We sell equipment to schools, labs and small shops from a catalogue, and they keep asking for a machine that writes and draws with an ordinary pen.
Please design a desktop A3 pen plotter that we can deliver assembled.

1. It draws on the whole of an ISO 216 A3 sheet, 297 x 420 mm. A pupil fixes and changes the sheet without tape or tools.
2. It takes pens and markers 8 to 13 mm across and up to 200 g, changed by hand.
3. It draws at 200 mm/s in both directions and repeats a line within 0.2 mm. It lifts the pen at least 8 mm, and keeps it writing where the paper cockles by 1 mm.
4. It is stored on shelves with 150 mm of clear height, pen removed. At work it needs no more bench than 550 mm wide by 650 mm deep, moving parts included.
5. One person carries it: 9 kg at most.
6. A hand leaning on the middle of the drawing surface with 200 N leaves no lasting bend. Neither does a knock of 84 N on the pen's tip, toward the rear.
7. It runs from the adapter we stock: 12 V, 3 A, with a 5.5 x 2.1 mm plug. It connects by USB, and repeats a stored drawing with no computer attached. One switch cuts all power.
8. Customers repair it themselves with hex keys, a screwdriver and spanners. Parts that wear, and any motors, must be types that anyone can buy.
9. We expect 1,500 a year. Parts, material and labour should stay below 190 euros each. We are a sheet-metal and machining shop with a small assembly bench; tooling for the whole product is capped at 5,000 euros, so moulds are out.

**Design reasoning**

**Keep the sheet still**

The bench limit settles the layout. If the sheet travelled under a fixed bridge, 420 mm of paper with 420 mm of stroke would need 840 mm of depth, and I have 650. So the bed stands still and a gantry rolls over it. The beam spans the short side of the sheet: turned the other way, the machine would grow by 420 - 297 = 123 mm, from 488 to 611 mm wide, against a limit of 550.

The carriage is 100 mm long over its front wheels, and the end plates stand 408 mm apart, which leaves 308 mm of travel for 297. Along the 540 mm side rails the gantry gets 437 mm for 420.

For guidance I weigh ball rails against plastic wheels in V-slots. Long ball rails need machined seats and would eat much of the 190 euros. V-slot extrusion is frame and track in one, and only has to be sawn, drilled and tapped. The wheels are a common 24 mm type on 625 bearings. Each gantry end has two above the rail and one below on an eccentric; the carriage has four round the beam, the rear two on eccentrics.

The beam is 20 x 20. With about 0.75 kg of carriage and pen at mid-span, and crediting the section with only 4,000 mm⁴, it sags 7.5 x 408³ / (48 x 69,000 x 4,000) = 0.04 mm. A 20 x 40 beam on edge would take the height from 130 to 150 mm, all that the shelf allows, for stiffness I don't need.

**Belts that lie still**

A screw of 8 mm lead would have to turn at 1,500 rpm for 200 mm/s. A 20-tooth GT2 pulley moves 40 mm a turn and needs 300 rpm; 16 teeth need 375. So every axis has a belt. The long ones lie in the slots, clamped at both ends, and the motors walk along them: under one wheel, over the pulley, under the next.

One Y motor would be cheaper, but each newton of drag at the far rail, 380 mm away, would load wheels only 52 mm apart with 380 / 52 = 7.3 N. I fit one motor at each end. At 1 A, each 0.28 N m (1.3 A) motor gives 0.215 N m / 6.37 mm = 34 N when stalled, and I count on 22 N at speed. The moving mass is about 1.8 kg, so 3 m/s² takes 5.4 N plus friction. X gives 22 N stalled and 15 N at speed, for 0.75 x 3 = 2.3 N.

The Y wheels stand 52 mm apart so that the belt wraps 111° of its pulley, or 6.2 teeth. I estimate that this carries about 27 N: enough for 22, not for 34. A hard jam can skip a tooth, and then the machine must be homed again.

**A pen that rests on the paper**

A screw or crank would force the pen down rigidly, and cockled paper would then be scored or missed. I lift the slide with a short belt strap, which can only pull. With the strap paid out, the pen rests by its weight and a light spring whose anchor slides to set the force. The stroke is 12 mm: 10 to lift and 2 to float. A second spring keeps the strap's tail taut, and a keeper 0.3 mm off its back holds it in the teeth while it is slack.

The slide is a 7 mm ball guide, affordable at 38 mm long. Its motor lies in a window of the carriage plate, 1 mm above the beam, which keeps the stack at 130 mm. Its pulley has two set screws, like X's, because one pressed onto the shaft could not be changed with hand tools. The hub points to the front, where it clears the raised pen plate by 0.5 mm: from the strap's middle it needs 10.7 mm, and toward the motor's pilot there are only 5.3.

The 84 N knock sizes the bracket that carries the guide. It hangs from two columns, each 10 x 6 mm. The pen is 3.5 mm off centre, so the nearer column takes 56%: 84 x 41.5 x 0.56 / 60 mm³ = 33 MPa. In 2 mm sheet the same columns would see nine times that, about 300 MPa, so the bracket is milled from 6061. Its 5 mm ears see more, at their screw holes: 84 x 46.5 x 0.56 / 31 mm³ = 71 MPa.

The pen clamp is a 32 mm slice of extrusion: a V with a wall that carries the thumbscrew. I reckon that fingers squeeze with up to 400 N. It takes pens from 7 to 15 mm. Its section needs its own die, and so does the strip that covers the wires in the beam; those two small dies are where the tooling money goes. The clamp uses only some 50 m of profile a year, so I would buy several years' stock at once.

**Bed and legs**

The bed spans 425 mm between cross members. In 3 mm steel, 200 N in the middle gives 200 x 425 / 4 / 540 mm³ = 39 MPa and about 1.9 mm of spring. At 2 mm it would give 6.5 mm. At 4 mm the bed would weigh 1.5 kg more and push the machine past 9 kg. Aluminium of equal thickness bends three times as far. Steel is also what we cut every day. The sheet's border and scale are engraved round the drawing field, at most 0.35 mm inside the sheet's edge, so the pen runs on a smooth face.

On the field lies a washable low-tack mat, as craft cutters use, 1 mm thick and as large as the sheet, which it grips from below. A clip at the rear would cover a strip of 6 to 9 mm, and the sheet would have to be pushed back to reach it. The mat is cut from the common 12 x 24 inch size, and a film that peels off by hand holds it to the bed. It must be a PVC one, because adhesive doesn't hold on polypropylene.

The other flat parts are laser-cut and, where needed, bent: 3 mm steel legs, 4 mm aluminium end plates, a 2 mm S355 carriage plate. Only the eccentrics, light pipes and thumbscrew are turned.

The rails stand just high enough for the lower wheels, which run 34 - 20.4 - 12 = 1.6 mm above the desk. That keeps the machine low, but a pencil left under a rail will stop it.

**Cables and power**

The board hangs under the rear of the bed, with job memory, three buttons and four soldered driver modules with heat sinks. I expect about 1.8 A from the 3 A adapter. The rocker switch has a plug of its own series, so no other lead fits its 12 V header.

A harness hanging free behind the gantry would catch on things. Instead 20 cores in an 8 mm sleeve roll in a flat loop of 32 mm radius, in a tray under the bed. The sleeve opens along its length, so that a new home switch's leads can be laid in. An arm on the left end plate leads the moving end out beneath the rail. From there a spiral wrap runs to the carriage.

**Assembly and repair**

Carriage, gantry and bed with board are built separately. The gantry is lowered onto the rails, then gets its lower wheels, and the eccentrics are set with a spanner. Each Y motor sits on a plate that slides 1 mm either way to tension its belt, and comes off with its pulley to bare the beam's screw. Two switches home X and Y. The lift has none: it finds zero by pressing against its upper stop.

**Against the brief**

1. Whole A3 sheet: met in reach, with 5.5 mm spare at each side, and at the rear 1.8 mm with a 13 mm pen. The mat grips the sheet from below and leaves its whole face free; how well it holds and peels must be tested.
2. Pens: met, 7 to 15 mm. Those under about 9 mm bear on the edges of the clamp's groove, not on the V's flanks. The lift has 15 N for a 200 g pen.
3. Speed: met by the force sums above. Repeatability: to be tested; the motors run without encoders. Lift: met, 10 mm. Cockle: 2 mm of float covers 1 mm plus 0.2 mm of bed sag, and leaves 0.8 mm for the flatness of bed and mat, which is to be tested.
4. Height: met, 130 mm, with the carriage parked at the right; further left the slack wrap bows up, and its height there must be measured against the shelf's 150 mm. Width: met for the rigid parts, 488 mm; how far the wrap leans out is to be tested. Depth: met, 583 mm, from the belts' loose tails to the X motor at its rearmost.
5. Mass: met, 8.00 kg, of which the bed is 4.6.
6. Hand: met, 39 MPa in the bed against a yield of at least 140. Knock: the bracket holds, with 71 MPa in its ears against a yield of about 240, but the guide sees 84 x 22.5 mm = 1.9 N m, so the whole lift is to be tested.
7. Supply and switch: met, with about 1.8 A of the adapter's 3 A, all through one rocker; the jack must be ordered to fit the 5.5 x 2.1 mm plug. USB and stored jobs: the board has the parts for both, but the firmware isn't shown and must still be written and tried. The Y drivers may reach about 80 °C, to be tested.
8. Repair: met for the wheels, the long belts, the mat and the four motors with their pulleys, all standard types. New long belts, a new mat and its film need scissors, which aren't among your customers' tools, so we must also sell them cut to size. The lift's ball guide is a standard MGN7C, but we must check that anyone can buy its rail 38 mm long, or else choose a stock length. The two home switches come ready wired with a plug, because bare tags would need solder. Missed at the lift's strap: it has a crimped ferrule, so we must supply it ready fitted. A failed driver means a new board, and a worn harness must come from us too. The ferrule must give way to a screwed clamp, whose room must be worked out: between the pen plate and the heads of the lift motor's screws there are 7.3 mm, and the strap alone takes 6. The harness must be bundled from leads sold ready made, whose fit in the loop must be tested.
9. Cost and tooling: not costed. Parts, material and labour must be priced against the 190 euros, and the two dies against the 5,000, before release. No part needs a mould.

The model that follows still has the strap's crimped ferrule and our own harness. Both must be changed before we release the plotter, because each falls short of what you asked for.

design.py (build123d, millimetres) builds the pieces and their assembly, and ends with product, the parts list, where each made piece names the folder of its shop programs. Its other words: bodies: what moves as one, the first standing still; joins: how the copies of a body hold; joints: a tree, each at 0 in the pose drawn; stops: copies that meet at the end of a range; couples: gears, screws, belts and cables; springs: their two ends; cables: drawn only; order: each copy with the way it comes from, and how far; show: about six seconds of the product at work; comes_out: pulls right out; slings: cloth or cord fast to two bodies; bends: pressed aside as the other moves; in_place: wound, tied or threaded where it sits; yearly: how many are made in a year; spec: the ratings, loads, sizes and flows of such a product; drives: what moves each axis; tools: tool points with their payload. Part 1 of 3:

FILE: design.py
"""Pen plotter: a gantry on two V-slot rails, a carriage on the gantry, a sprung pen lift on the carriage."""

import functools
import math

from build123d import *


# ---- 20-series V-slot extrusion; "levels" are distances from its centre
PROFILE = 20
HALF = PROFILE / 2
PROFILE_R = 1.5
CORE_D = 4.2  # tapping size for M5
SLOT_MOUTH, SLOT_THROAT, SLOT_CHAMBER, SLOT_FLOOR = 9.2, 6.4, 11, 6.2
LIP_LEVEL, FLOOR_LEVEL = 8.2, 4.1
END_THREAD = 12
NUT_TOP, SLOT_NUT_LOW, BELT_NUT_LOW = 9.2, 4.7, 5.7  # a belt passes under the low nuts
BALL_NUT_L, BALL_D, BALL_AT = 14, 3, 4.8  # a sprung ball keeps a nut where it is set in its slot
CLEAR = {2: 2.4, 2.5: 2.9, 3: 3.4, 4: 4.5, 5: 5.5}  # clearance holes, ISO 273
PITCH = {2: 0.4, 2.5: 0.45, 3: 0.5, 4: 0.7, 5: 0.8}
SINK = 2.24  # ISO 10642 head, in diameters

# ---- frame
RAIL_X, RAIL_L = 190, 540
RAIL_Z = 34  # the rails stand just high enough for the lower wheels
RAIL_TOP = RAIL_Z + HALF
RAIL_END = RAIL_L / 2
CROSS_L = 2 * RAIL_X - PROFILE
FRONT_CROSS_Y = -RAIL_END + HALF
REAR_CROSS_Y = 185.5  # ahead of the board
CROSS_BORE_D = 10
STOP_Y, STOP_SCREW_L = 253, 16  # its tip jams on the slot's floor, which locks its nut
FRONT_STOP_Y, FRONT_STOP_D, FRONT_STOP_L = -230, 12, 12  # a post under each rail meets the lower wheel at axle height

LEG_T, LEG_R = 3, 2
LEG_W, LEG_X = 40, RAIL_X - HALF
LEG_TOP, LEG_WAIST = 39, 24
LEG_SOLE_W, LEG_REACH = 20, 18
LEG_TAB = (1, 20)  # the rear legs' tab under the bed, from the leg's middle
LEG_CORNER = 3
FOOT_D, FOOT_H = 14, 6

# ---- bed
BED_W, BED_L, BED_CORNER = CROSS_L, RAIL_L, 1.5
BED_T = 3
BED_TOP = RAIL_TOP + BED_T
BED_SCREW_X, BED_SCREW_Y = BED_W / 2 - HALF, BED_L / 2 - HALF
GRID_X, GRID_Y = -165, 167  # rear left corner
CELL, COLUMNS, ROWS, BORDER_W = 10, 30, 42, 325
MARGIN = 2  # columns left of the sheet; the grid's lines stop here, so that the bed is smooth under the paper
INCH, TICK_L = 25.4, 4
LINE_W, LINE_DEPTH = 0.7, 0.35
MAT = (297, 420, 1)  # as large as the sheet
MAT_TOP = BED_TOP + MAT[2]
REAR_SCREWS = [(x, REAR_CROSS_Y) for x in (-45.5, 27.5)]
ROCKER_AT, ROCKER_CUT, ROCKER_TILT = (-109.5, 239), (19.3, 13), 11  # KCD1 panel cut-out
BUTTON_X, BUTTON_Y, LAMP_Y = (-40, -17.5, -1), 234.5, 243.5
BUTTON_D, BUTTON_HOLE, BUTTON_TRAVEL = 6.5, 7.5, 0.3
LAMP_HOLE, PIPE_D = 4.5, 4.2
PIPE_COLLAR_D, PIPE_BELOW = 6, 6.5

# ---- main board, hung parts down under the bed
BOARD_SCREWS = [(-61, 256.5), (-10, 256.5), (-57.5, 210), (-13.5, 210)]
BOARD_X, BOARD_Y, BOARD_W, BOARD_L, BOARD_T = -30, 234, 104, 68, 1.6
BOARD_CORNER, BOARD_HOLE = 2, 3.2
UPPER_STANDOFF, LOWER_STANDOFF = 8, 20
BOARD_BACK = RAIL_TOP - UPPER_STANDOFF
BOARD_FACE = BOARD_BACK - BOARD_T
MOTOR_NAMES = ("y left", "y right", "x", "z")
MOTOR_SOCKETS = {name: (-68 + 22 * k, 204.5) for k, name in enumerate(MOTOR_NAMES)}
PAIR_SOCKETS = {name: (-75, 235.5 + 8 * k) for k, name in enumerate(("x home", "y home"))}
XH_PITCH, XH_DEPTH, XH_HEIGHT, XH_PLUG_OUT = 2.5, 5.8, 7, 3  # JST XH
ROCKER_SOCKET = (-71, 251.5)  # between its two pins; a series of its own, so that no other lead fits this 12 V header
VH_PITCH, VH_POST, VH_POST_Z, VH_POST_END = 3.96, 1.14, 4.8, 14.9  # JST VH, side entry; lengths run from the pins toward the plug
VH_HOLE, VH_TAIL = 1.7, 3.7
VH_W, VH_H, VH_BACK, VH_FACE = VH_PITCH + 3.9, 6.8, 4, 7.2
VH_LOCK_W, VH_LOCK_TOP, VH_LOCK_END = VH_PITCH + 1.8, 8.5, 13.4
VH_PLUG_L, VH_PLUG_PLAY, VH_LATCH_W, VH_LATCH_TOP, VH_LATCH_ROOT = 13, 0.2, 4, 10.5, 2
ROCKER_LEAD_D, ROCKER_LEAD_R, ROCKER_LEAD_SLACK = 1.8, 7, 5  # 20 AWG
DRIVER_Y, STICK, STICK_ROWS, STICK_HEADER = 222.1, (20.3, 15.2, 1.6), 12.7, 2.5  # StepStick modules, one behind each motor's socket
DRIVERS = [(x, DRIVER_Y) for x, _ in MOTOR_SOCKETS.values()]
HEAT_SINK, HEAT_SINK_BASE, FINS, FIN_T = (14, 10, 13), 2, 5, 1
JACK_X, USB_X = -46, 8
COVER_T, COVER_R, COVER_GAP, COVER_RELIEF = 1, 1, 2, 1
COVER_Z = BOARD_FACE - LOWER_STANDOFF
COVER_WALL = RAIL_TOP - COVER_Z - 1
COVER_WINDOWS = [(JACK_X, 12), (USB_X, 14)]  # middle and width
WINDOW_H = 13
WINDOW_Z = LOWER_STANDOFF + 0.5 - WINDOW_H / 2
VENT_W, VENT_L, VENT_PITCH, FLOOR_VENTS, WALL_VENTS, VENT_Z = 3, 16, 6, 15, 10, 16

# ---- the harness rolls in a flat loop in a tray under the bed; "u" runs rearward from the gantry's middle
TRUNK_D, LOOP_Y = 8, -107  # 20 cores in a sleeve that opens along its length; the loop's centre moves half as far as the gantry
BASE_CLIP_X = -100
TRAY_T, TRAY_R, TRAY_Z, TRAY_LIP, TRAY_FLANGE = 1, 1, 3.5, 6, 14
TRAY_X, TRAY_Y = (-167, -89), (1 - RAIL_END, REAR_CROSS_Y + HALF)  # inside its walls
TRAY_WALL = RAIL_Z - HALF - TRAY_Z
TRAY_SCREW_X, TRAY_CLIP_Y, TRAY_CLIP_Z = -80, 0, 18
ARM_T, ARM_R, ARM_Z, ARM_FLANGE = 2, 2, 20.5, 12.5  # passes under the rail and the rear cross member
ARM_U, ARM_W, ARM_SCREW_PITCH, ARM_SCREW_Z = 18.5, 13, 6, 12
ARM_CLIP_AT, ARM_PAD = (-151, 2), (-163, -146)
CROSSING_U, CROSSING_Z, CROSSING_R = 33, 17, 25  # where the harness passes over the tray's lip and under the rail, behind the lower wheel

# ---- V-wheels on 625 bearings
WHEEL_D, WHEEL_W, WHEEL_CROWN = 24, 10.2, 6
PRELOAD = 0.04  # the eccentrics press the wheels into the slots
WHEEL_LEVEL = HALF + WHEEL_D / 2 - (SLOT_MOUTH - WHEEL_CROWN) / 2 - PRELOAD
BEARING_ID, BEARING_OD, BEARING_W, SHIM_T = 5, 16, 5, 1
RING_D, RING_PLAY = 8.5, 0.02
WHEEL_SEAT_D, WHEEL_RIB_D = BEARING_OD - 0.08, 13.5  # pressed into acetal
WHEEL_HUB = BEARING_W + SHIM_T / 2
SPACER_D, SPACER_BORE = 8, 5.1
ECCENTRIC_AF, ECCENTRIC_BOSS_D, ECCENTRIC_HOLE, ECCENTRIC_NOSE_D, ECCENTRIC_NOSE = 10, 7.1, 7.2, 7.3, 1.5
ECCENTRIC_THROW = 0.6  # leaves a wall on the boss
BOLT_HOLE, WHEEL_BOLT_L = 5.1, 30
EDGE = 0.3  # lead-in on turned edges

# ---- NEMA 17 steppers and GT2 belts
MOTOR_W, MOTOR_HOLES, PILOT_D, PILOT_H, SHAFT_D = 42, 31, 22, 2, 5
SHAFT_FLAT, FLAT_FROM = 2, 9
LONG_MOTOR, SHORT_MOTOR = 34, 23
LONG_SHAFT, SHORT_SHAFT = 24, 22
MOTOR_CAP, MOTOR_SEAM, MOTOR_BOLT_SEAT = 8, 0.3, 2.4
SOCKET_W, SOCKET_OUT, SOCKET_H, PLUG_OUT = 17, 4.5, 8, 5.5  # JST PH, six ways
PILOT_HOLE = PILOT_D + 0.4
BELT_W, BELT_PITCH, BELT_BACK, BELT_TOOTH, TOOTH_R = 6, 2, 0.65, 0.75, 0.55
Y_TEETH, TEETH = 20, 16  # GT2 pulleys: on the Y motors, where 6 teeth are in mesh, and on the X and Z motors
PITCH_LINE = 0.254  # GT2: from the tips of a pulley's teeth to the belt's cords
GROOVE_FLOOR, GROOVE_MOUTH, GROOVE_R = 1, 1.45, 0.45  # a tooth space with straight flanks
PULLEY_W, HUB_D, HUB_L = 7.4, {Y_TEETH: 16, TEETH: 13}, 7
FLANGE_T, FLANGE_BEVEL = 1.5, (1, 0.3)
PULLEY_BORE, PRESS = 5.02, 0.03
GRUB_Z = (PULLEY_W + HUB_L) / 2
PULLEY_R = {teeth: teeth * BELT_PITCH / math.tau - PITCH_LINE for teeth in HUB_D}
BELT_ON_PULLEY = {teeth: radius + BELT_BACK / 2 for teeth, radius in PULLEY_R.items()}  # belts are drawn along the middle of their back
DEGREES_PER_MM = {teeth: 360 / (teeth * BELT_PITCH) for teeth in HUB_D}
BELT_ON_WHEEL = (WHEEL_D + BELT_BACK) / 2
BELT_FREE = WHEEL_LEVEL - BELT_ON_WHEEL
BELT_CLAMPED = FLOOR_LEVEL + BELT_TOOTH + BELT_BACK / 2
GRUB_BITE = 0.2  # how far a clamping screw sinks into a belt
Y_CLAMP, X_CLAMP, CLAMP_NUT_L = 262, (194.5, 198), 8
FRONT_TAIL, REAR_TAIL = 30, 8
X_TAIL_X, X_TAIL_LEVEL = 202.3, 26  # the beam's belt turns out of its slot at the left, and is pulled taut by this tail

# ---- gantry; "u" runs rearward from the beam's centre
BEAM_Y = 39
BEAM_Z = 77
Y_SPACER, END_T = 8.5, 4
END_X = RAIL_X + WHEEL_HUB + Y_SPACER
BEAM_L = 2 * END_X
Y_WHEEL_U = 26  # close enough for the belt to wrap 111 degrees of its pulley
Y_MOTOR_Z, Y_MOTOR_SLIDE = 59, 1  # each way in its plate's slots, to tension the belt
MOTOR_PLATE_T, MOTOR_PLATE_HALF, MOTOR_PLATE_TAB, MOTOR_PLATE_NOTCH = 2, 20.5, 4.5, 82
MOTOR_PLATE_EAR_U, MOTOR_PLATE_EAR_Z, MOTOR_PLATE_FOOT_Z = 10, 89.5, 26  # its three screws
PULLEY_PASS, HEAD_PASS = 17, 7  # the end plate's openings for the pulley and for the heads of the motor's screws
END_TOP, END_HALF, END_STOP_U, END_BOTTOM = 96, 24, 26, 6
END_LOBE = 6.5
WIRE_NOTCH_W, WIRE_NOTCH_Z = 7, 83.5
DOWEL_D, DOWEL_L, DOWEL_AT = 2, 8, 7.6  # clocks the beam
DOWEL_SEAT, DOWEL_HOLE, DOWEL_DEPTH = DOWEL_D - 0.02, DOWEL_D + 0.1, DOWEL_L - END_T + 1
Y_SWITCH_U, Y_SWITCH_Z = 18.3, 29.8
GANTRY_CLIP_U, GANTRY_CLIP_Z = 19, 88
STRIP_L = BEAM_L - 5
STRIP_WALL, STRIP_BARB = 0.7, 0.3  # the slot cover flexes as a thumb rolls it in

# ---- carriage: x from its middle, y from the beam's centre, z from the desk
CARRIAGE_X = 152
X_SPACER, CARRIAGE_T = 12, 2
CARRIAGE_Z = BEAM_Z + WHEEL_HUB + X_SPACER
CARRIAGE_TOP = CARRIAGE_Z + CARRIAGE_T
FRONT_WHEEL_X, REAR_WHEEL_X, LOBE_R = 38, 29, 11
X_MOTOR_Y = 37
WINDOW_X, WINDOW_Y = 22, 13
X_SWITCH_AT = (-43.5, -8.5)
SWITCH_HOLES, SWITCH_HOLE, SWITCH_T, LEVER_TIP = 6.5, 2.1, 5.8, 9  # subminiature microswitch; the stops let its lever in by 2.5
CARRIAGE_CLIP_AT, CARRIAGE_CLIP_TURN = (-38, 1), 25
CLIP_W, CLIP_FOOT, CLIP_REACH = 12, 3, 5  # a P-clip: its width, its doubled foot, and from its screw to its bore
WRAP_D, WRAP_WALL, WRAP_PITCH, WRAP_BAND = 12, 1, 11.5, 9.8
BOOT_D = WRAP_D - 2 * WRAP_WALL  # rubber tape on the harness where a clip grips the wrap

# ---- pen lift, in the carriage's coordinates
LIFT_Y = -23
Z_MOTOR_Z = 109  # just clear of the beam
TONGUE_T, BRACKET_T, BRACKET_R = 2, 6, 4.5
BRACKET_FRONT = LIFT_Y - TONGUE_T
BRACKET_BACK = BRACKET_FRONT + BRACKET_T
LIFT_BOTTOM = 58  # passes over the bed's screws
BRACKET_HALF, BRACKET_TOP, BRACKET_SHOULDER, BRACKET_CORNER = 25, 102, 83.5, 2
EAR_X, EAR_W, EAR_T, EAR_END, EAR_HOLES_Y, EAR_THREAD = 27, 10, 5, -5, (-17, -9), 2.5
POCKET_Z = Z_MOTOR_Z - MOTOR_W / 2 - 1
GUIDE_W, GUIDE_H, GUIDE_L, GUIDE_PITCH = 7, 4.8, 38, 15  # MGN7 ball rail
GUIDE_Z = LIFT_BOTTOM + GUIDE_L / 2
BLOCK_W, BLOCK_L, BLOCK_H, BLOCK_HOLES, BLOCK_Z = 17, 22.5, 8, (12, 8), 70.5  # MGN7C
LIFT = 12  # 10 to lift the pen, and 2 to let it float on the paper
BLOCK_Y = BRACKET_FRONT - BLOCK_H
PEN_PLATE_BACK, PEN_PLATE_FRONT, PEN_PLATE_TOP = BLOCK_Y - 1, BLOCK_Y - 6, 90
PEN_PLATE_X, PEN_PLATE_WAIST = (-20, 13), (-13, 77)
PEN_PLATE_CORNER = 2
LUG_Y, LUG_X, LUG_BOTTOM = -27.6, -10.5, 84
LOWER_LUG_X, SEAT_TOP = -BLOCK_W / 2 - 0.3, BLOCK_Z + 7
LIFT_STOP_X, LIFT_STOP_HEAD, STOP_WASHER_T = -12.5, 7, 0.8
LIFT_STOP_Z = LUG_BOTTOM - LIFT_STOP_HEAD / 2
LOWER_LUG_TOP = LUG_BOTTOM - LIFT_STOP_HEAD - LIFT
BLOCK_BORE_D, BLOCK_BORE_DEPTH = 4.2, 3.2
STRAP_Y, STRAP_SLANT, STRAP_TAIL = -30.3, 20, 8
LIFT_PULLEY_OUT = 0.2  # the pulley stands this far ahead of the strap's middle, so that its flange clears the motor's pilot
STRAP_SCREW_AT, STRAP_THREAD, STRAP_DRILL = (-12.5, -36.5), 6.5, 7.5
SHOE_Z, SHOE_R, SHOE_BITE = 89, 6, 0.1  # the strap is not pierced: it is clamped under a shoe and turns up round its nose
SHOE_WALL_Y, SHOE_STRIP_X = -33.5, -8.5
SEAT_GROOVE_X, SEAT_GROOVES, SEAT_GROOVE_D = -12, 4, 1.2  # the pen plate's lug holds the strap by its teeth
KEEPER_W, KEEPER_T, KEEPER_GAP, KEEPER_PLAY = 7, 10, 0.3, 0.05  # the keeper's gap over the strap is less than a tooth is high
SPRING_D, PEN_SPRING_WIRE, TAIL_SPRING_WIRE = 4, 0.35, 0.5
HOOK = 1.7  # from an anchor screw's axis to the wire of the hook round it
FERRULE_T, FERRULE_GRIP, FERRULE_EYE, HOOK_HOLE = 0.3, 4, 2.2, 1.2
TAIL_ANCHOR_Z = 64
PEN_SPRING_X, PEN_SPRING_Y, PEN_SPRING_TOP, PEN_SPRING_BOTTOM, ANCHOR_SLOT = -16, -44, 82, 63, (62, 67)
PEN_SPRING_L = PEN_SPRING_TOP - PEN_SPRING_BOTTOM + 2 * HOOK
ANCHOR_HEAD = 2.2  # ahead of its spring's axis
PEN_X, V_ROOT_Y, V_HALF = 3.5, -47, 7  # the thinnest pen stands 3 ahead of the lift motor's shaft
CLAMP_T, CLAMP_FRONT_T, CLAMP_R, CLAMP_EDGE = 3, 2.5, 2, 0.4
CLAMP_GROOVE_W, CLAMP_FLOOR_Y = 6.5, PEN_PLATE_FRONT - 4  # takes the screws' heads
CLAMP_SIDE_X, CLAMP_FRONT_Y, CLAMP_FRONT_END = 11.5, -67, -7
CLAMP_MID = (LIFT_BOTTOM + PEN_PLATE_TOP) / 2
CLAMP_SCREWS, ACCESS_D = 23, 6
CLINCH_HOLE, CLINCH_D, CLINCH_H, CLINCH_SHANK = 4.2, 6.3, 1.5, 0.9  # self-clinching nut M3
THUMB_RELIEF_D, THUMB_RELIEF = 2.3, 1.2
THUMB_D, THUMB_H, THUMB_NECK_D, THUMB_NECK, THUMB_L, THUMB_Y = 13, 4, 5, 1.5, 16, -72

# ---- worked out
STRAP_R = BELT_ON_PULLEY[TEETH]
STRAP_BACK_Y = STRAP_Y + BELT_W / 2
LUG_TOP = SHOE_Z - BELT_BACK + SHOE_BITE
KEEPER_FOOT = LIFT_Y - STRAP_BACK_Y
SLANT = math.radians(STRAP_SLANT)
TAIL_WAY = Vector(math.sin(SLANT), 0, -math.cos(SLANT))
TAIL_ACROSS = Vector(math.cos(SLANT), 0, math.sin(SLANT))
TAIL_START = Vector(0, STRAP_Y, Z_MOTOR_Z) + TAIL_ACROSS * STRAP_R
TAIL_END = TAIL_START + TAIL_WAY * STRAP_TAIL
TAIL_ANCHOR = TAIL_START + TAIL_WAY * ((TAIL_START.Z - TAIL_ANCHOR_Z) / math.cos(SLANT))
TAIL_HOOKS = TAIL_ANCHOR + TAIL_WAY * HOOK, TAIL_END + TAIL_WAY * (FERRULE_EYE + (HOOK_HOLE - TAIL_SPRING_WIRE) / 2)
TAIL_SPRING_L = (TAIL_HOOKS[0] - TAIL_HOOKS[1]).length
Y_RANGE = [FRONT_STOP_Y + (FRONT_STOP_D + WHEEL_D) / 2 - BEAM_Y, STOP_Y - 2 - END_STOP_U - BEAM_Y]
X_REACH = END_X - FRONT_WHEEL_X - WHEEL_D / 2
X_RANGE = [-X_REACH - CARRIAGE_X, X_REACH - CARRIAGE_X]
# The pen sweeps x -150 to 157 and y -266 to 170. An ISO 216 A3 sheet fills the smooth field from its engraved corner: x -145 to 152, y -253 to 167.
PEN_Y = V_ROOT_Y - 5 * math.sqrt(2)  # the axis of a pen 10 across

X, Y, Z = Vector(1, 0, 0), Vector(0, 1, 0), Vector(0, 0, 1)
ON_FLOOR = (Align.CENTER, Align.CENTER, Align.MIN)
UNDER = (Align.CENTER, Align.CENTER, Align.MAX)


def at(origin, z_dir=Z, x_dir=None):
    """A place whose z axis points along z_dir."""
    return Location(Plane(Vector(origin), x_dir or (Y if abs(z_dir.X) > 0.9 else X), z_dir))


def facing_front(y):
    """A sketch plane at that y, with x to the right and z up; it extrudes toward the front."""
    return Plane.XZ.offset(-y)


def square(side):
    return [(a * side / 2, b * side / 2) for a in (-1, 1) for b in (-1, 1)]


def outline(points):
    """A face through corners (x, y), or (x, y, radius) where they are rounded."""
    with BuildSketch() as shape:
        with BuildLine():
            Polyline([p[:2] for p in points], close=True)
        make_face()
        for x, y, radius in (p for p in points if len(p) == 3):
            fillet(shape.vertices().sort_by_distance((x, y, 0))[0], radius)
    face = shape.face()
    return face if face.normal_at().Z > 0 else -face


def span(x0, x1, y0, y1):
    return outline([(x0, y0), (x1, y0), (x1, y1), (x0, y1)])


def turned(points):
    """A solid of revolution about z through corners (radius, z)."""
    with BuildPart() as piece:
        with BuildSketch(Plane.XZ):
            add(outline(points))
        revolve(axis=Axis.Z)
    return piece.part


def flange(root, toward, fold, width, reach, t, r):
    """A right-angle flange. root: the middle of the line where the bend leaves the sheet's inner face; reach: from that face."""
    with BuildPart() as piece:
        with BuildSketch(Plane(Vector(root), toward, toward.cross(fold))):
            with Locations((0, r)):
                Circle(r + t)
                Circle(r, mode=Mode.SUBTRACT)
            add(span(0, r + t, -t, r), mode=Mode.INTERSECT)
            add(span(r, r + t, r, reach))
        extrude(amount=width / 2, both=True)
    return piece.part


def hole(origin, into, d, depth):
    """A plain bore, to subtract."""
    return Solid.make_cylinder(d / 2, depth, Plane(Vector(origin), z_dir=into))


def drilled(origin, into, d, depth):
    """A blind hole with the drill's point, to subtract."""
    return at(origin, into) * turned([(0, 0), (d / 2, 0), (d / 2, depth), (0, depth + 0.3 * d)])


def countersink(origin, into, size):
    """The seat of an ISO 10642 head, to subtract."""
    return at(origin, into) * turned([(0, 0), (SINK * size / 2, 0), (0, SINK * size / 2)])


def lead_in(origin, into, d):
    """The chamfer at a bore's mouth, to subtract."""
    return at(origin, into) * turned([(0, 0), (d / 2 + EDGE, 0), (0, d / 2 + EDGE)])


# ================================================================ frame


def extrusion_section():
    """The 20 x 20 V-slot section."""
    mouth, throat, chamber, floor = SLOT_MOUTH / 2, SLOT_THROAT / 2, SLOT_CHAMBER / 2, SLOT_FLOOR / 2
    flank = [(HALF, mouth), (HALF - mouth + throat, throat), (LIP_LEVEL, throat), (LIP_LEVEL, chamber), (FLOOR_LEVEL + chamber - floor, chamber), (FLOOR_LEVEL, floor)]
    slot = outline(flank + [(level, -side) for level, side in reversed(flank)])
    with BuildSketch() as section:
        RectangleRounded(PROFILE, PROFILE, PROFILE_R)
        Circle(CORE_D / 2, mode=Mode.SUBTRACT)
        with PolarLocations(0, 4):
            add(slot, mode=Mode.SUBTRACT)
    return section.face()


def extrusion(length):
    """A length of it along x, tapped M5 at both ends."""
    with BuildPart() as piece:
        with BuildSketch(Plane.YZ):
            add(extrusion_section())
        extrude(amount=length / 2, both=True)
        add([hole(X * end * length / 2, X * -end, 5, END_THREAD) for end in (-1, 1)], mode=Mode.SUBTRACT)
    return piece.part


def make_side_rail():
    with BuildPart() as rail:
        add(extrusion(RAIL_L))
        # the cross member's screw lies sunk in the outer slot
        add(hole((REAR_CROSS_Y, HALF, 0), -Y, CLEAR[5], PROFILE), mode=Mode.SUBTRACT)
        add(hole((REAR_CROSS_Y, HALF, 0), -Y, CROSS_BORE_D, HALF - FLOOR_LEVEL), mode=Mode.SUBTRACT)
    return rail.part


def make_cross_member():
    return extrusion(CROSS_L)


SOLE_ROOT, TAB_ROOT = FOOT_H + LEG_T + LEG_R, RAIL_TOP - LEG_T - LEG_R


def leg_face(tab):
    """A leg's upright face, between its bends."""
    half, sole = LEG_W / 2, LEG_SOLE_W / 2
    relief = [(LEG_TAB[0], TAB_ROOT - LEG_T / 2, 1), (LEG_TAB[0] - LEG_T, TAB_ROOT - LEG_T / 2, 1), (LEG_TAB[0] - LEG_T, LEG_TOP)]
    top = [(LEG_TAB[1], TAB_ROOT), (LEG_TAB[0], TAB_ROOT), *relief] if tab else [(half, LEG_TOP, LEG_CORNER)]
    with BuildSketch() as face:
        add(outline([(-sole, SOLE_ROOT), (sole, SOLE_ROOT), (sole, SOLE_ROOT + LEG_T), (half, LEG_WAIST, LEG_CORNER), *top,
                     (-half, LEG_TOP, LEG_CORNER), (-half, LEG_WAIST, LEG_CORNER), (-sole, SOLE_ROOT + LEG_T)]))
        with Locations([(x, RAIL_Z) for x in ((-HALF,) if tab else (-HALF, HALF))]):
            Circle(CLEAR[5] / 2, mode=Mode.SUBTRACT)
    return face.face()


def leg(tab):
    """A corner plate with its sole bent inward (+y). The rear ones also have a tapped tab that carries the bed."""
    with BuildPart() as piece:
        with BuildSketch(facing_front(0)):
            add(leg_face(tab))
        extrude(amount=LEG_T)
        add(flange((0, 0, SOLE_ROOT), -Z, Y, LEG_SOLE_W, LEG_REACH, LEG_T, LEG_R))
        add(hole((0, HALF, FOOT_H), Z, 3, LEG_T), mode=Mode.SUBTRACT)
        if tab:
            add(flange((sum(LEG_TAB) / 2, 0, TAB_ROOT), Z, Y, LEG_TAB[1] - LEG_TAB[0], LEG_REACH, LEG_T, LEG_R))
            add(hole((HALF, HALF, RAIL_TOP), -Z, 4, LEG_T), mode=Mode.SUBTRACT)
    return piece.part


def make_front_leg():
    return leg(tab=False)


def make_right_rear_leg():
    return leg(tab=True)


def make_left_rear_leg():
    with BuildPart() as piece:
        add(leg(tab=True))
        mirror(about=Plane.YZ, mode=Mode.REPLACE)
    return piece.part


def make_foot():
    """Screw-on rubber bumper"""
    return turned([(1.6, 0), (FOOT_D / 2, 0), (FOOT_D / 2 - 1, -FOOT_H, 1), (3.3, -FOOT_H), (3.3, -3), (1.6, -3)])


def bed_blank():
    with BuildSketch() as blank:
        RectangleRounded(BED_W, BED_L, BED_CORNER)
        with GridLocations(2 * BED_SCREW_X, 2 * BED_SCREW_Y, 2, 2):
            Circle(CLEAR[4] / 2, mode=Mode.SUBTRACT)
        with Locations(REAR_SCREWS):
            Circle(CLEAR[4] / 2, mode=Mode.SUBTRACT)
        with Locations(BOARD_SCREWS):
            Circle(CLEAR[3] / 2, mode=Mode.SUBTRACT)
        with Locations([(x, BUTTON_Y) for x in BUTTON_X]):
            Circle(BUTTON_HOLE / 2, mode=Mode.SUBTRACT)
        with Locations([(x, LAMP_Y) for x in BUTTON_X]):
            Circle(LAMP_HOLE / 2, mode=Mode.SUBTRACT)
        with Locations(ROCKER_AT):
            Rectangle(*ROCKER_CUT, mode=Mode.SUBTRACT)
    return blank.face()


# The bed's scale, as rows of like lines: name, the first line's start, its run, the step to the next, and how many.
GRID_CORNER, GRID_L = Vector(GRID_X, GRID_Y), ROWS * CELL
SCALE = [
    ("border lines across", GRID_CORNER, X * BORDER_W, -Y * GRID_L, 2),
    ("centimetre ticks at the left", GRID_CORNER - Y * CELL, X * MARGIN * CELL, -Y * CELL, ROWS - 1),
    ("inch ticks at the left", GRID_CORNER, -X * TICK_L, -Y * INCH, int(GRID_L / INCH) + 1),
    ("border lines along", GRID_CORNER, -Y * GRID_L, X * BORDER_W, 2),
    ("margin lines up to the sheet's edge", GRID_CORNER + X * CELL, -Y * GRID_L, X * CELL, MARGIN),
    ("centimetre ticks at the front", GRID_CORNER - Y * GRID_L + X * (MARGIN + 1) * CELL, -Y * TICK_L, X * CELL, COLUMNS - MARGIN),
    ("inch ticks at the rear", GRID_CORNER, Y * TICK_L, X * INCH, int(BORDER_W / INCH) + 1),
]


def engraved(start, run):
    """The V-shaped trace of one line, to subtract."""
    over, side, deep = run.normalized() * LINE_W / 2, run.normalized().cross(Z) * LINE_W, Z * LINE_DEPTH
    return Solid.extrude(Face(Wire.make_polygon([start - over + p for p in (-deep, deep + side, deep - side)])), run + over * 2)


def make_bed():
    with BuildPart() as bed:
        extrude(bed_blank(), BED_T, Z)
        for rows in (SCALE[:3], SCALE[3:]):
            add([engraved(start + step * k + Z * BED_T, run) for _, start, run, step, count in rows for k in range(count)], mode=Mode.SUBTRACT, clean=False)
    return bed.part


def make_mat():
    """Its low tack grips the sheet from below."""
    with BuildPart() as mat:
        Box(*MAT, align=ON_FLOOR)
    return mat.part


def make_rocker_housing():
    """KCD1 rocker switch, with the barbs that hold it under the bed."""
    with BuildPart() as housing:
        with BuildSketch():
            RectangleRounded(21, 15, 1)
        extrude(amount=2)
        chamfer(housing.edges().group_by(Axis.Z)[-1], 0.6)
        Box(19, 12.7, 11, align=UNDER)
        with BuildSketch(Plane.XZ):
            add(outline([(9.5, -BED_T), (10.1, -BED_T), (9.5, -BED_T - 4)]))
            mirror(about=Plane.YZ)
        extrude(amount=3, both=True)
        with Locations((-3.5, 0, -11), (3.5, 0, -11)):
            Box(0.8, 4.8, 6, align=UNDER)
        with Locations((0, 0, 2)):
            Box(16.2, 10.4, 7, align=UNDER, mode=Mode.SUBTRACT)
        add(hole((0, -6.35, 0), Y, 2.1, 12.7), mode=Mode.SUBTRACT)
    return housing.part


def make_rocker_paddle():
    with BuildPart() as paddle:
        with BuildSketch(Plane.XZ):
            with BuildLine():
                Polyline((-7, 4), (-7.5, -1), (7.5, -1), (7, 4))
                ThreePointArc((7, 4), (0, 3), (-7, 4))
            make_face()
        extrude(amount=5, both=True)
        add(hole((0, -6.2, 0), Y, 1.96, 12.4))
    return paddle.part


def make_button_body():
    """6 x 6 tactile switch"""
    with BuildPart() as body:
        Box(6, 6, 3.5, align=ON_FLOOR)
        Box(8, 5.2, 0.3, align=ON_FLOOR)
        add(hole((0, 0, 3.5), -Z, 3.6, 2.5), mode=Mode.SUBTRACT)
    return body.part


def make_button_cap():
    """Its stem and round cap, which stands 2 above the bed."""
    top = UPPER_STANDOFF + BED_T + 2
    return turned([(0, 1 + BUTTON_TRAVEL), (1.75, 1 + BUTTON_TRAVEL), (1.75, top - 6), (BUTTON_D / 2, top - 6), (BUTTON_D / 2, top, 1.5), (0, top)])


def make_light_pipe():
    """Leads a lamp's light up to the bed's face; its collar lies against the underside."""
    pipe, collar = PIPE_D / 2, PIPE_COLLAR_D / 2
    return turned([(0, -PIPE_BELOW), (collar, -PIPE_BELOW), (collar, 0), (pipe, 0), (pipe, BED_T - EDGE), (pipe - EDGE, BED_T), (0, BED_T)])


def on_board(x, y):
    """Where a point of the bed lies on the board, which is turned over."""
    return BOARD_X - x, y - BOARD_Y


def make_main_board():
    with BuildPart() as board:
        with BuildSketch():
            RectangleRounded(BOARD_W, BOARD_L, BOARD_CORNER)
            with Locations([on_board(*p) for p in BOARD_SCREWS]):
                Circle(BOARD_HOLE / 2, mode=Mode.SUBTRACT)
            with Locations(on_board(*ROCKER_SOCKET)):
                with GridLocations(0, VH_PITCH, 1, 2):
                    Circle(VH_HOLE / 2, mode=Mode.SUBTRACT)
        extrude(amount=BOARD_T)
    return board.part


def make_standoff(length, stud):
    """M3 hexagon standoff, from z = 0 down; with a stud below, or tapped at both ends"""
    with BuildPart() as post:
        with BuildSketch():
            RegularPolygon(2.5, 6, major_radius=False)
        extrude(amount=-length)
        add(hole((0, 0, 0), -Z, 3, 6), mode=Mode.SUBTRACT)
        add(hole((0, 0, -length), -Z if stud else Z, 3, 6), mode=Mode.ADD if stud else Mode.SUBTRACT)
    return post.part


def make_socket(ways):
    """JST XH header, with its keying slots"""
    inside = (ways - 1) * XH_PITCH + 3.3
    with BuildPart() as socket:
        Box(inside + 1.6, XH_DEPTH, XH_HEIGHT, align=ON_FLOOR)
        with Locations((0, 0, 2)):
            Box(inside, XH_DEPTH - 1.6, XH_HEIGHT, align=ON_FLOOR, mode=Mode.SUBTRACT)
        with Locations((0, XH_DEPTH / 2, 4)):
            with GridLocations((ways - 1) * XH_PITCH, 0, 2, 1):
                Box(1, 2, XH_HEIGHT, align=ON_FLOOR, mode=Mode.SUBTRACT)
    return socket.part


def make_plug(ways):
    """JST XH plug, as it sits in its header"""
    inside = (ways - 1) * XH_PITCH + 3.3
    with BuildPart() as plug:
        with Locations((0, 0, 2)):
            Box(inside + PRESS, XH_DEPTH - 1.6 + PRESS, XH_HEIGHT - 2 + XH_PLUG_OUT, align=ON_FLOOR)
        with Locations((0, XH_DEPTH / 2 - 0.8, 4.2)):
            with GridLocations((ways - 1) * XH_PITCH, 0, 2, 1):
                Box(0.8, 1.4, 4, align=ON_FLOOR)
        with Locations((0, 0, XH_HEIGHT + XH_PLUG_OUT)):
            Box(inside + 1.5, XH_DEPTH - 1.6, 1, align=UNDER)
    return plug.part


def make_rocker_socket():
    """JST VH side-entry header: two bent posts through a wafer, and the tongue that keys and locks the plug; it opens toward +y"""
    with BuildPart() as socket:
        with BuildSketch(facing_front(VH_POST_END)):
            with Locations((0, VH_POST_Z)):
                with GridLocations(VH_PITCH, 0, 2, 1):
                    Rectangle(VH_POST, VH_POST)
        extrude(amount=VH_POST_END)
        with Locations((0, 0, -VH_TAIL)):
            with GridLocations(VH_PITCH, 0, 2, 1):
                Box(VH_POST, VH_POST, VH_TAIL + VH_POST_Z + VH_POST / 2, align=ON_FLOOR)
        chamfer(socket.edges().group_by(Axis.Y)[-1] + socket.edges().group_by(Axis.Z)[0], EDGE)
        extrude(span(-VH_W / 2, VH_W / 2, VH_BACK, VH_FACE), VH_H, Z)
        with BuildSketch(Plane.XY.offset(VH_H)):
            add(span(-VH_LOCK_W / 2, VH_LOCK_W / 2, VH_BACK, VH_LOCK_END))
        extrude(amount=VH_LOCK_TOP - VH_H)
    return socket.part


def make_rocker_plug():
    """JST VH plug, as it sits on its header's posts, with its latch over the tongue; the latch's hook is left off"""
    rear, top, root, latch = VH_FACE + VH_PLUG_L, VH_H - VH_PLUG_PLAY, VH_POST_END + VH_LATCH_ROOT, VH_LOCK_TOP + VH_PLUG_PLAY
    with BuildPart() as plug:
        with BuildSketch(facing_front(rear)):
            add(span(-VH_W / 2, VH_W / 2, VH_PLUG_PLAY, top))
        extrude(amount=VH_PLUG_L)
        with BuildSketch(facing_front(root)):
            with Locations((0, VH_POST_Z)):
                with GridLocations(VH_PITCH, 0, 2, 1):
                    Rectangle(VH_POST - PRESS, VH_POST - PRESS)
        extrude(amount=root - VH_FACE, mode=Mode.SUBTRACT)
        chamfer(plug.edges().group_by(Axis.Y)[0], EDGE)
        with BuildSketch(Plane.YZ):
            add([span(VH_POST_END, root, top, latch), span(VH_FACE + VH_LATCH_ROOT, rear, latch, VH_LATCH_TOP)])
        extrude(amount=VH_LATCH_W / 2, both=True)
    return plug.part


def make_driver_stick():
    """TMC2208 StepStick on its two pin rows; the chip lies underneath, and vias lead its heat to the top"""
    with BuildPart() as stick:
        with GridLocations(0, STICK_ROWS, 1, 2):
            Box(STICK[0], STICK_HEADER, STICK_HEADER, align=ON_FLOOR)
        with Locations((0, 0, STICK_HEADER)):
            Box(*STICK, align=ON_FLOOR)
            Box(5, 5, 0.9, align=UNDER)
    return stick.part


def make_heat_sink():
    """Finned, on a self-adhesive thermal pad"""
    length, width, height = HEAT_SINK
    with BuildPart() as sink:
        Box(length, width, HEAT_SINK_BASE, align=ON_FLOOR)
        with GridLocations((length - FIN_T) / (FINS - 1), 0, FINS, 1):
            Box(FIN_T, width, height, align=ON_FLOOR)
    return sink.part


def cover_floor():
    """Left, right, front and rear edge of the cover's flat floor."""
    return BOARD_X - BOARD_W / 2 - COVER_GAP, BOARD_X + BOARD_W / 2 + COVER_GAP - COVER_R, BOARD_Y - BOARD_L / 2 - COVER_GAP, RAIL_END - COVER_T - COVER_R


def cover_face():
    left, right, front, rear = cover_floor()
    with BuildSketch() as floor:
        add(outline([(left, front, 2), (right, front), (right, rear), (left, rear)]))
        with Locations(BOARD_SCREWS):
            Circle(CLEAR[3] / 2, mode=Mode.SUBTRACT)
        with Locations((sum(x for x, _ in DRIVERS) / len(DRIVERS), DRIVER_Y + 1)):
            with GridLocations(VENT_PITCH, 0, FLOOR_VENTS, 1):
                SlotOverall(VENT_L, VENT_W, rotation=90, mode=Mode.SUBTRACT)
    return floor.face()


def cover_vents(height):
    """The slots in the side wall; x is their height on it."""
    with BuildSketch() as vents:
        with Locations((height, BOARD_Y - 1)):
            with GridLocations(0, VENT_PITCH, 1, WALL_VENTS):
                SlotOverall(VENT_L, VENT_W)
    return vents.sketch


def cover_windows(height):
    with BuildSketch() as windows:
        for x, width in COVER_WINDOWS:
            with Locations((x, height)):
                RectangleRounded(width, WINDOW_H, 1)
    return windows.sketch


def make_board_cover():
    """A tray under the board, with windows for the supply jack and USB. Air rises through its floor to the heat sinks and leaves at the sides;
    the harness leaves at the open left side"""
    left, right, front, rear = cover_floor()
    with BuildPart() as cover:
        extrude(cover_face(), COVER_T, -Z)
        add(flange((right, (front + rear - COVER_RELIEF) / 2, 0), X, Z, rear - COVER_RELIEF - front, COVER_WALL, COVER_T, COVER_R))
        add(flange(((left + right - COVER_RELIEF) / 2, rear, 0), Y, Z, right - COVER_RELIEF - left, COVER_WALL, COVER_T, COVER_R))
        with BuildSketch(facing_front(RAIL_END)):
            add(cover_windows(WINDOW_Z))
        extrude(amount=COVER_T, mode=Mode.SUBTRACT)
        with BuildSketch(Plane((right + COVER_R + COVER_T, 0, 0), Z, -X)):
            add(cover_vents(VENT_Z))
        extrude(amount=COVER_T, mode=Mode.SUBTRACT)
    return cover.part


def make_harness_tray():
    """Keeps the harness's loop off the desk and away from the wheels. It hangs by its wall's flange under both cross members"""
    (left, right), middle, length = TRAY_X, sum(TRAY_Y) / 2, TRAY_Y[1] - TRAY_Y[0]
    upright = TRAY_WALL - TRAY_T - TRAY_R
    with BuildPart() as tray:
        extrude(span(left + TRAY_R, right - TRAY_R, *TRAY_Y), TRAY_T, -Z)
        add(flange((left + TRAY_R, middle, 0), -X, Z, length, TRAY_LIP, TRAY_T, TRAY_R))
        add(flange((right - TRAY_R, middle, 0), X, Z, length, upright, TRAY_T, TRAY_R))
        add(flange((right + TRAY_T, middle, upright), Z, X, length, TRAY_FLANGE, TRAY_T, TRAY_R))
        add([hole((TRAY_SCREW_X, y, TRAY_WALL), -Z, CLEAR[3], TRAY_T) for y in (FRONT_CROSS_Y, REAR_CROSS_Y)], mode=Mode.SUBTRACT)
        add(hole((right, TRAY_CLIP_Y, TRAY_CLIP_Z - TRAY_Z), X, CLEAR[3], TRAY_T), mode=Mode.SUBTRACT)
    return tray.part


# ================================================================ wheels, motors and belts


def make_wheel():
    """Its 45 degree flanks run in the V-slot; a rib parts the two bearing seats."""
    rim, side, crown, seat, rib = WHEEL_D / 2, WHEEL_W / 2, WHEEL_CROWN / 2, WHEEL_SEAT_D / 2, WHEEL_RIB_D / 2
    half = [(rib, SHIM_T / 2), (seat, SHIM_T / 2), (seat, side - EDGE), (seat + EDGE, side), (rim - side + crown, side), (rim, crown)]
    return turned(half + [(r, -z) for r, z in reversed(half)])


def make_inner_ring():
    return turned([(BEARING_ID / 2, 0), (RING_D / 2, 0), (RING_D / 2, BEARING_W), (BEARING_ID / 2, BEARING_W)])


def make_outer_ring():
    """With its balls and shields."""
    bore, rim = (RING_D + RING_PLAY) / 2, BEARING_OD / 2
    return turned([(bore, 0), (rim - EDGE, 0), (rim, EDGE), (rim, BEARING_W - EDGE), (rim - EDGE, BEARING_W), (bore, BEARING_W)])


def make_shim():
    """Between the inner rings"""
    return turned([(2.55, -SHIM_T / 2), (4, -SHIM_T / 2), (4, SHIM_T / 2), (2.55, SHIM_T / 2)])


def spacer(length, d=SPACER_D):
    bore, rim = SPACER_BORE / 2, d / 2
    return turned([(bore, 0), (rim - EDGE, 0), (rim, EDGE), (rim, length - EDGE), (rim - EDGE, length), (bore, length)])


def make_gantry_spacer():
    return spacer(Y_SPACER)


def make_carriage_spacer():
    return spacer(X_SPACER)


def make_front_stop():
    return spacer(FRONT_STOP_L, FRONT_STOP_D)


def eccentric(length, plate):
    """A spanner turns it in its plate, which moves the wheel's bolt toward the rail."""
    nose, boss, top = ECCENTRIC_NOSE_D / 2, ECCENTRIC_BOSS_D / 2, length + plate - EDGE
    with BuildPart() as piece:
        with BuildSketch(Plane.XY.offset(ECCENTRIC_NOSE)):
            RegularPolygon(ECCENTRIC_AF / 2, 6, major_radius=False)
        extrude(amount=length - ECCENTRIC_NOSE)
        add(turned([(0, 0), (nose, 0), (nose, length), (boss, length), (boss, top - EDGE / 2), (boss - EDGE / 2, top), (0, top)]))
        add(hole((-ECCENTRIC_THROW, 0, 0), Z, SPACER_BORE, top), mode=Mode.SUBTRACT)
    return piece.part


def make_gantry_eccentric():
    return eccentric(Y_SPACER, END_T)


def make_carriage_eccentric():
    return eccentric(X_SPACER, CARRIAGE_T)


def make_motor_case(length):
    """NEMA 17 stepper: face at z = 0, end caps and the slightly narrower laminations behind it, the socket toward +x."""
    def octagon(corner, width=MOTOR_W):
        with BuildSketch() as section:
            Rectangle(width, width)
            chamfer(section.vertices(), corner)
        return section.face()

    with BuildPart() as case:
        extrude(octagon(6.2, MOTOR_W - 2 * MOTOR_SEAM), length, -Z)
        extrude(octagon(4), MOTOR_CAP, -Z)
        extrude(Pos(0, 0, -length) * octagon(4), MOTOR_CAP, Z)
        chamfer(case.faces().sort_by(Axis.Z)[0].edges(), 0.6)
        Cylinder(PILOT_D / 2, PILOT_H, align=ON_FLOOR)
        with Locations((MOTOR_W / 2 - 1, 0, SOCKET_H / 2 - length)):
            Box(SOCKET_OUT + 1, SOCKET_W, SOCKET_H, align=(Align.MIN, Align.CENTER, Align.CENTER))
        with Locations((MOTOR_W / 2, 0, SOCKET_H / 2 - length)):
            Box(SOCKET_OUT, 14, 5, align=(Align.MIN, Align.CENTER, Align.CENTER), mode=Mode.SUBTRACT)
        add(turned([(0, -length), (4.55, -length), (4.55, 5 - length), (11, 5 - length), (11, -4), (2.55, -4), (2.55, PILOT_H), (0, PILOT_H)]), mode=Mode.SUBTRACT)
        for x, y in square(MOTOR_HOLES):
            add([hole((x, y, 0), -Z, 3, length), hole((x, y, -length), Z, 5.8, MOTOR_BOLT_SEAT)], mode=Mode.SUBTRACT)
    return case.part


def make_motor_rotor(length, shaft_length):
    """Shaft with its flat toward +x, magnet drum, and the rear bearing's shield and ring."""
    shaft = SHAFT_D / 2
    with BuildPart() as rotor:
        add(turned([(0, 0.5 - length), (shaft, 0.5 - length), (shaft, 1.5 - length), (3.7, 1.5 - length), (3.7, 0.8 - length), (4.5, 0.8 - length), (4.5, 5.05 - length), (10.85, 5.05 - length),
                    (10.85, -4.05), (shaft, -4.05), (shaft, shaft_length - EDGE), (shaft - EDGE, shaft_length), (0, shaft_length)]))
        with Locations((SHAFT_FLAT, 0, FLAT_FROM)):
            Box(SHAFT_D, SHAFT_D, shaft_length, align=(Align.MIN, Align.CENTER, Align.MIN), mode=Mode.SUBTRACT)
    return rotor.part


def make_motor_plug():
    """JST PH plug, in along -x, with its grip rim."""
    with BuildPart() as plug:
        Box(SOCKET_OUT + PLUG_OUT, 14 + PRESS, 5 + PRESS, align=(Align.MIN, Align.CENTER, Align.CENTER))
        with Locations((SOCKET_OUT + 1.5, 0, 0)):
            Box(3, 16, 6.4)
    return plug.part

def pulley_section(teeth):
    """GT2 teeth round the origin, with a space toward +x."""
    rim, floor = PULLEY_R[teeth], PULLEY_R[teeth] - BELT_TOOTH
    space = outline([(floor, -GROOVE_FLOOR / 2, GROOVE_R), (rim + 0.2, -GROOVE_MOUTH / 2), (rim + 0.2, GROOVE_MOUTH / 2), (floor, GROOVE_FLOOR / 2, GROOVE_R)])
    with BuildSketch() as section:
        Circle(rim)
        with PolarLocations(0, teeth):
            add(space, mode=Mode.SUBTRACT)
    return section.face()


def pulley_flange(teeth, t):
    """The flange below the teeth, bevelled where the belt runs in."""
    rim, half = HUB_D[teeth] / 2, PULLEY_W / 2
    return turned([(0, -half - t), (rim, -half - t), (rim, -half - FLANGE_BEVEL[1]), (rim - FLANGE_BEVEL[0], -half), (0, -half)])


def make_pulley(teeth):
    """GT2 pulley for a 6 mm belt: its teeth about z = 0, between a flange and the hub with two set screws"""
    hub, half, top = HUB_D[teeth] / 2, PULLEY_W / 2, PULLEY_W / 2 + HUB_L
    with BuildPart() as pulley:
        extrude(pulley_section(teeth), half, Z, both=True)
        add(pulley_flange(teeth, FLANGE_T))
        add(turned([(0, half), (hub, half), (hub, top - EDGE), (hub - EDGE, top), (0, top)]))
        add([hole((0, 0, top), -Z, PULLEY_BORE, top + half + FLANGE_T), lead_in((0, 0, top), -Z, PULLEY_BORE)], mode=Mode.SUBTRACT)
        add([hole((0, 0, GRUB_Z), way, 3, hub) for way in (X, Y)], mode=Mode.SUBTRACT)
    return pulley.part


def belt_section(path, tooth_at=0.0, pitch=BELT_PITCH):
    """GT2 belt along a path, teeth to the right of it; one tooth stands tooth_at from the start."""
    sunk = BELT_BACK / 2 + BELT_TOOTH - TOOTH_R
    places = [s / path.length for k in range(int(path.length / pitch) + 1) if 1 < (s := tooth_at % pitch + k * pitch) < path.length - 1]
    with BuildSketch() as section:
        make_face(path.offset_2d(BELT_BACK / 2).edges())
        with Locations([path @ u + (path % u).cross(Z) * sunk for u in places]):
            Circle(TOOTH_R)
    return section.face()


def belt_end(clamp, tail=()):
    """Corners of a belt's end, as distance from the middle and level: down under its clamp, and on into the tail's corners."""
    inner, outer = clamp - CLAMP_NUT_L / 2 - 0.7, clamp + CLAMP_NUT_L / 2 + 0.3
    return [(inner - 6.8, BELT_FREE), (inner, BELT_CLAMPED), *(tail or [(outer, BELT_CLAMPED)])]


def rail_belt_end(tail):
    """A side belt's end, whose tail hangs out over the leg."""
    over = LEG_TOP - RAIL_Z + BELT_BACK / 2 + BELT_TOOTH + 0.1
    return belt_end(Y_CLAMP) + ([(RAIL_END - 1, over), (RAIL_END + 4, over), (RAIL_END + tail, over - (tail - 4) / 6)] if tail else [])


def belt_run(before, after):
    """A belt as it lies in its slot, along x with y as its level: taut under the wheels, between its two ends."""
    with BuildLine() as path:
        FilletPolyline([(-x, level) for x, level in reversed(before)] + after, radius=3)
    with BuildPart() as belt:
        extrude(Pos(0, 0, -BELT_W / 2) * belt_section(path.wire()), BELT_W, Z, clean=False)
    return belt.part


def belt_loop(wheel, pulley, teeth):
    """The bight of the same belt that travels: from under one wheel, over the pulley, to under the next."""
    rise, radius = pulley - WHEEL_LEVEL, BELT_ON_PULLEY[teeth]
    slope = math.atan2(rise, wheel) + math.asin((BELT_ON_WHEEL + radius) / math.hypot(wheel, rise))
    leave = (wheel - BELT_ON_WHEEL * math.sin(slope), WHEEL_LEVEL - BELT_ON_WHEEL * math.cos(slope))
    meet = (radius * math.sin(slope), pulley + radius * math.cos(slope))
    with BuildLine() as path:
        TangentArc((-wheel, BELT_FREE), (-leave[0], leave[1]), tangent=(1, 0))
        Line((-leave[0], leave[1]), (-meet[0], meet[1]))
        ThreePointArc((-meet[0], meet[1]), (0, pulley + radius), meet)
        Line(meet, leave)
        TangentArc(leave, (wheel, BELT_FREE), tangent=(math.cos(slope), -math.sin(slope)))
    with BuildPart() as belt:
        with BuildSketch() as section:
            add(belt_section(path.wire(), path.wire().length / 2, math.tau * radius / teeth))
            add(span(3 - wheel, wheel - 3, BELT_FREE + BELT_BACK / 2, 2 * pulley), mode=Mode.INTERSECT)
        extrude(section.faces().sort_by(SortBy.AREA)[-1], BELT_W / 2, Z, both=True)
    return belt.part


def make_left_belt():
    return belt_run(rail_belt_end(FRONT_TAIL), rail_belt_end(0))


def make_right_belt():
    return belt_run(rail_belt_end(FRONT_TAIL), rail_belt_end(REAR_TAIL))


def make_beam_belt():
    return belt_run(belt_end(X_CLAMP[0], [(X_TAIL_X, BELT_CLAMPED), (X_TAIL_X, X_TAIL_LEVEL)]), belt_end(X_CLAMP[1]))


def make_gantry_belt_loop():
    return belt_loop(Y_WHEEL_U, Y_MOTOR_Z - RAIL_Z, Y_TEETH)


def make_carriage_belt_loop():
    return belt_loop(REAR_WHEEL_X, X_MOTOR_Y, TEETH)


def make_slot_nut(size, length, low=SLOT_NUT_LOW):
    """20-series T-slot nut; z is the level in the extrusion, and the slot runs along x."""
    half, neck, knee = 5, SLOT_THROAT / 2 - 0.1, 6.5
    side = [(half - knee + low, low), (half, knee), (half, LIP_LEVEL), (neck, LIP_LEVEL), (neck, NUT_TOP)]
    with BuildPart() as nut:
        with BuildSketch(Plane.YZ):
            add(outline(side + [(-y, z) for y, z in reversed(side)]))
        extrude(amount=length / 2, both=True)
        add(hole((0, 0, low), Z, size, NUT_TOP - low), mode=Mode.SUBTRACT)
    return nut.part


def make_ball_nut(size):
    """The same with a sprung ball, which presses on the slot's floor"""
    with BuildPart() as nut:
        add(make_slot_nut(size, BALL_NUT_L))
        with Locations((BALL_AT, 0, FLOOR_LEVEL + BALL_D / 2)):
            Sphere(BALL_D / 2)
    return nut.part


# ================================================================ gantry


BEAM_DOWELS = [((end * END_X, end * DOWEL_AT, DOWEL_AT), X * -end) for end in (-1, 1)]


def make_beam():
    with BuildPart() as beam:
        add(extrusion(BEAM_L))
        add([drilled(place, into, DOWEL_HOLE, DOWEL_DEPTH) for place, into in BEAM_DOWELS], mode=Mode.SUBTRACT)
    return beam.part


def slot_cover_section():
    """Its top lies in the V, flush with the beam, its legs press on the throat, and its barbs catch under the lips; y is the level."""
    mouth, throat = SLOT_MOUTH / 2, SLOT_THROAT / 2
    side = [(mouth - 0.4, HALF), (mouth - 0.4, HALF - 0.4), (throat + PRESS, HALF - 1.3), (throat + PRESS, LIP_LEVEL), (throat + STRIP_BARB, LIP_LEVEL), (throat + STRIP_BARB, LIP_LEVEL - 0.2),
            (throat - 0.2, LIP_LEVEL - 1), (throat - STRIP_WALL, LIP_LEVEL - 1), (throat - STRIP_WALL, HALF - STRIP_WALL)]
    return outline([(-x, y) for x, y in reversed(side)] + side)


def make_slot_cover():
    with BuildPart() as strip:
        with BuildSketch(Plane.YZ):
            add(slot_cover_section())
        extrude(amount=STRIP_L / 2, both=True)
    return strip.part


END_WHEELS = [(-Y_WHEEL_U, RAIL_Z + WHEEL_LEVEL), (Y_WHEEL_U, RAIL_Z + WHEEL_LEVEL), (0, RAIL_Z - WHEEL_LEVEL)]
END_MOTOR_SCREWS = [(u, Y_MOTOR_Z + z) for u, z in square(MOTOR_HOLES)]
MOTOR_PLATE_SCREWS = [(-MOTOR_PLATE_EAR_U, MOTOR_PLATE_EAR_Z), (MOTOR_PLATE_EAR_U, MOTOR_PLATE_EAR_Z), (0, MOTOR_PLATE_FOOT_Z)]
ARM_SCREWS = [(ARM_U + side * ARM_SCREW_PITCH / 2, ARM_SCREW_Z) for side in (-1, 1)]
END_SWITCH_SCREWS = [(Y_SWITCH_U, Y_SWITCH_Z + side * SWITCH_HOLES / 2) for side in (-1, 1)]
END_DOWEL = (-DOWEL_AT, BEAM_Z + DOWEL_AT)
END_ECCENTRIC = (ECCENTRIC_THROW, END_WHEELS[2][1])
END_TAPS = {2: END_SWITCH_SCREWS, 3: MOTOR_PLATE_SCREWS + [(GANTRY_CLIP_U, GANTRY_CLIP_Z)]}


def end_plate_blank():
    """Its x is u and its y is the height; seen from the beam's side on the left rail."""
    upper, notch = END_WHEELS[1][1], WIRE_NOTCH_W / 2
    side = [(END_STOP_U, END_BOTTOM, 4), (END_STOP_U, upper - 12, 3), (Y_WHEEL_U + END_LOBE, upper - 5, 5), (Y_WHEEL_U + END_LOBE, upper + 5, 5),
            (END_HALF, upper + 16, 8), (END_HALF, END_TOP, 4), (notch, END_TOP, 1.5), (notch, WIRE_NOTCH_Z, 1.5)]
    with BuildSketch() as blank:
        add(outline(side + [(-u, z, r) for u, z, r in reversed(side)]))
        for d, places in ((PULLEY_PASS, [(0, Y_MOTOR_Z)]), (HEAD_PASS, END_MOTOR_SCREWS)):
            with Locations(places):
                SlotCenterToCenter(2 * Y_MOTOR_SLIDE, d, rotation=90, mode=Mode.SUBTRACT)
    return blank.face()


def make_end_plate():
    """The motor's plate lies against z = 0, the beam against the top. Every screw in it is driven from outside."""
    with BuildPart() as plate:
        extrude(end_plate_blank(), END_T, Z)
        for d, places in ((BOLT_HOLE, END_WHEELS[:2]), (ECCENTRIC_HOLE, [END_ECCENTRIC]), (DOWEL_SEAT, [END_DOWEL]), (CLEAR[5], [(0, BEAM_Z)]), (CLEAR[3], ARM_SCREWS), *END_TAPS.items()):
            add([hole((*p, 0), Z, d, END_T) for p in places], mode=Mode.SUBTRACT)
        add([lead_in((*p, 0), Z, BOLT_HOLE) for p in END_WHEELS[:2]], mode=Mode.SUBTRACT)
        add([lead_in((*p, END_T), -Z, d) for p, d in ((END_ECCENTRIC, ECCENTRIC_HOLE), (END_DOWEL, DOWEL_SEAT))], mode=Mode.SUBTRACT)
        add(countersink((0, BEAM_Z, 0), Z, 5), mode=Mode.SUBTRACT)
    return plate.part


def motor_plate_blank():
    """In the end plate's coordinates: the motor's square, a foot below it, and two ears with the wires' notch between them."""
    half, tab, beyond = MOTOR_PLATE_HALF, MOTOR_PLATE_TAB, MOTOR_PLATE_TAB + Y_MOTOR_SLIDE
    bottom, top, inner, outer = Y_MOTOR_Z - half, Y_MOTOR_Z + half, MOTOR_PLATE_EAR_U - tab, MOTOR_PLATE_EAR_U + tab
    side = [(tab, MOTOR_PLATE_FOOT_Z - beyond, 3), (tab, bottom, 3), (half, bottom, 3), (half, top, 3), (outer, top, 1),
            (outer, MOTOR_PLATE_EAR_Z + beyond, 3), (inner, MOTOR_PLATE_EAR_Z + beyond, 3), (inner, MOTOR_PLATE_NOTCH, 2)]
    with BuildSketch() as blank:
        add(outline(side + [(-u, z, r) for u, z, r in reversed(side)]))
        for d, places in ((PILOT_HOLE, [(0, Y_MOTOR_Z)]), (CLEAR[3], END_MOTOR_SCREWS)):
            with Locations(places):
                Circle(d / 2, mode=Mode.SUBTRACT)
        with Locations(MOTOR_PLATE_SCREWS):
            SlotCenterToCenter(2 * Y_MOTOR_SLIDE, CLEAR[3], rotation=90, mode=Mode.SUBTRACT)
    return blank.face()


def make_y_motor_plate():
    """Carries a Y motor. It slides up to tension the belt, and comes off with motor and pulley, which bares the beam's screw."""
    with BuildPart() as plate:
        extrude(motor_plate_blank(), MOTOR_PLATE_T, Z)
    return plate.part


ARM_ROOT = ARM_T + ARM_R - END_X
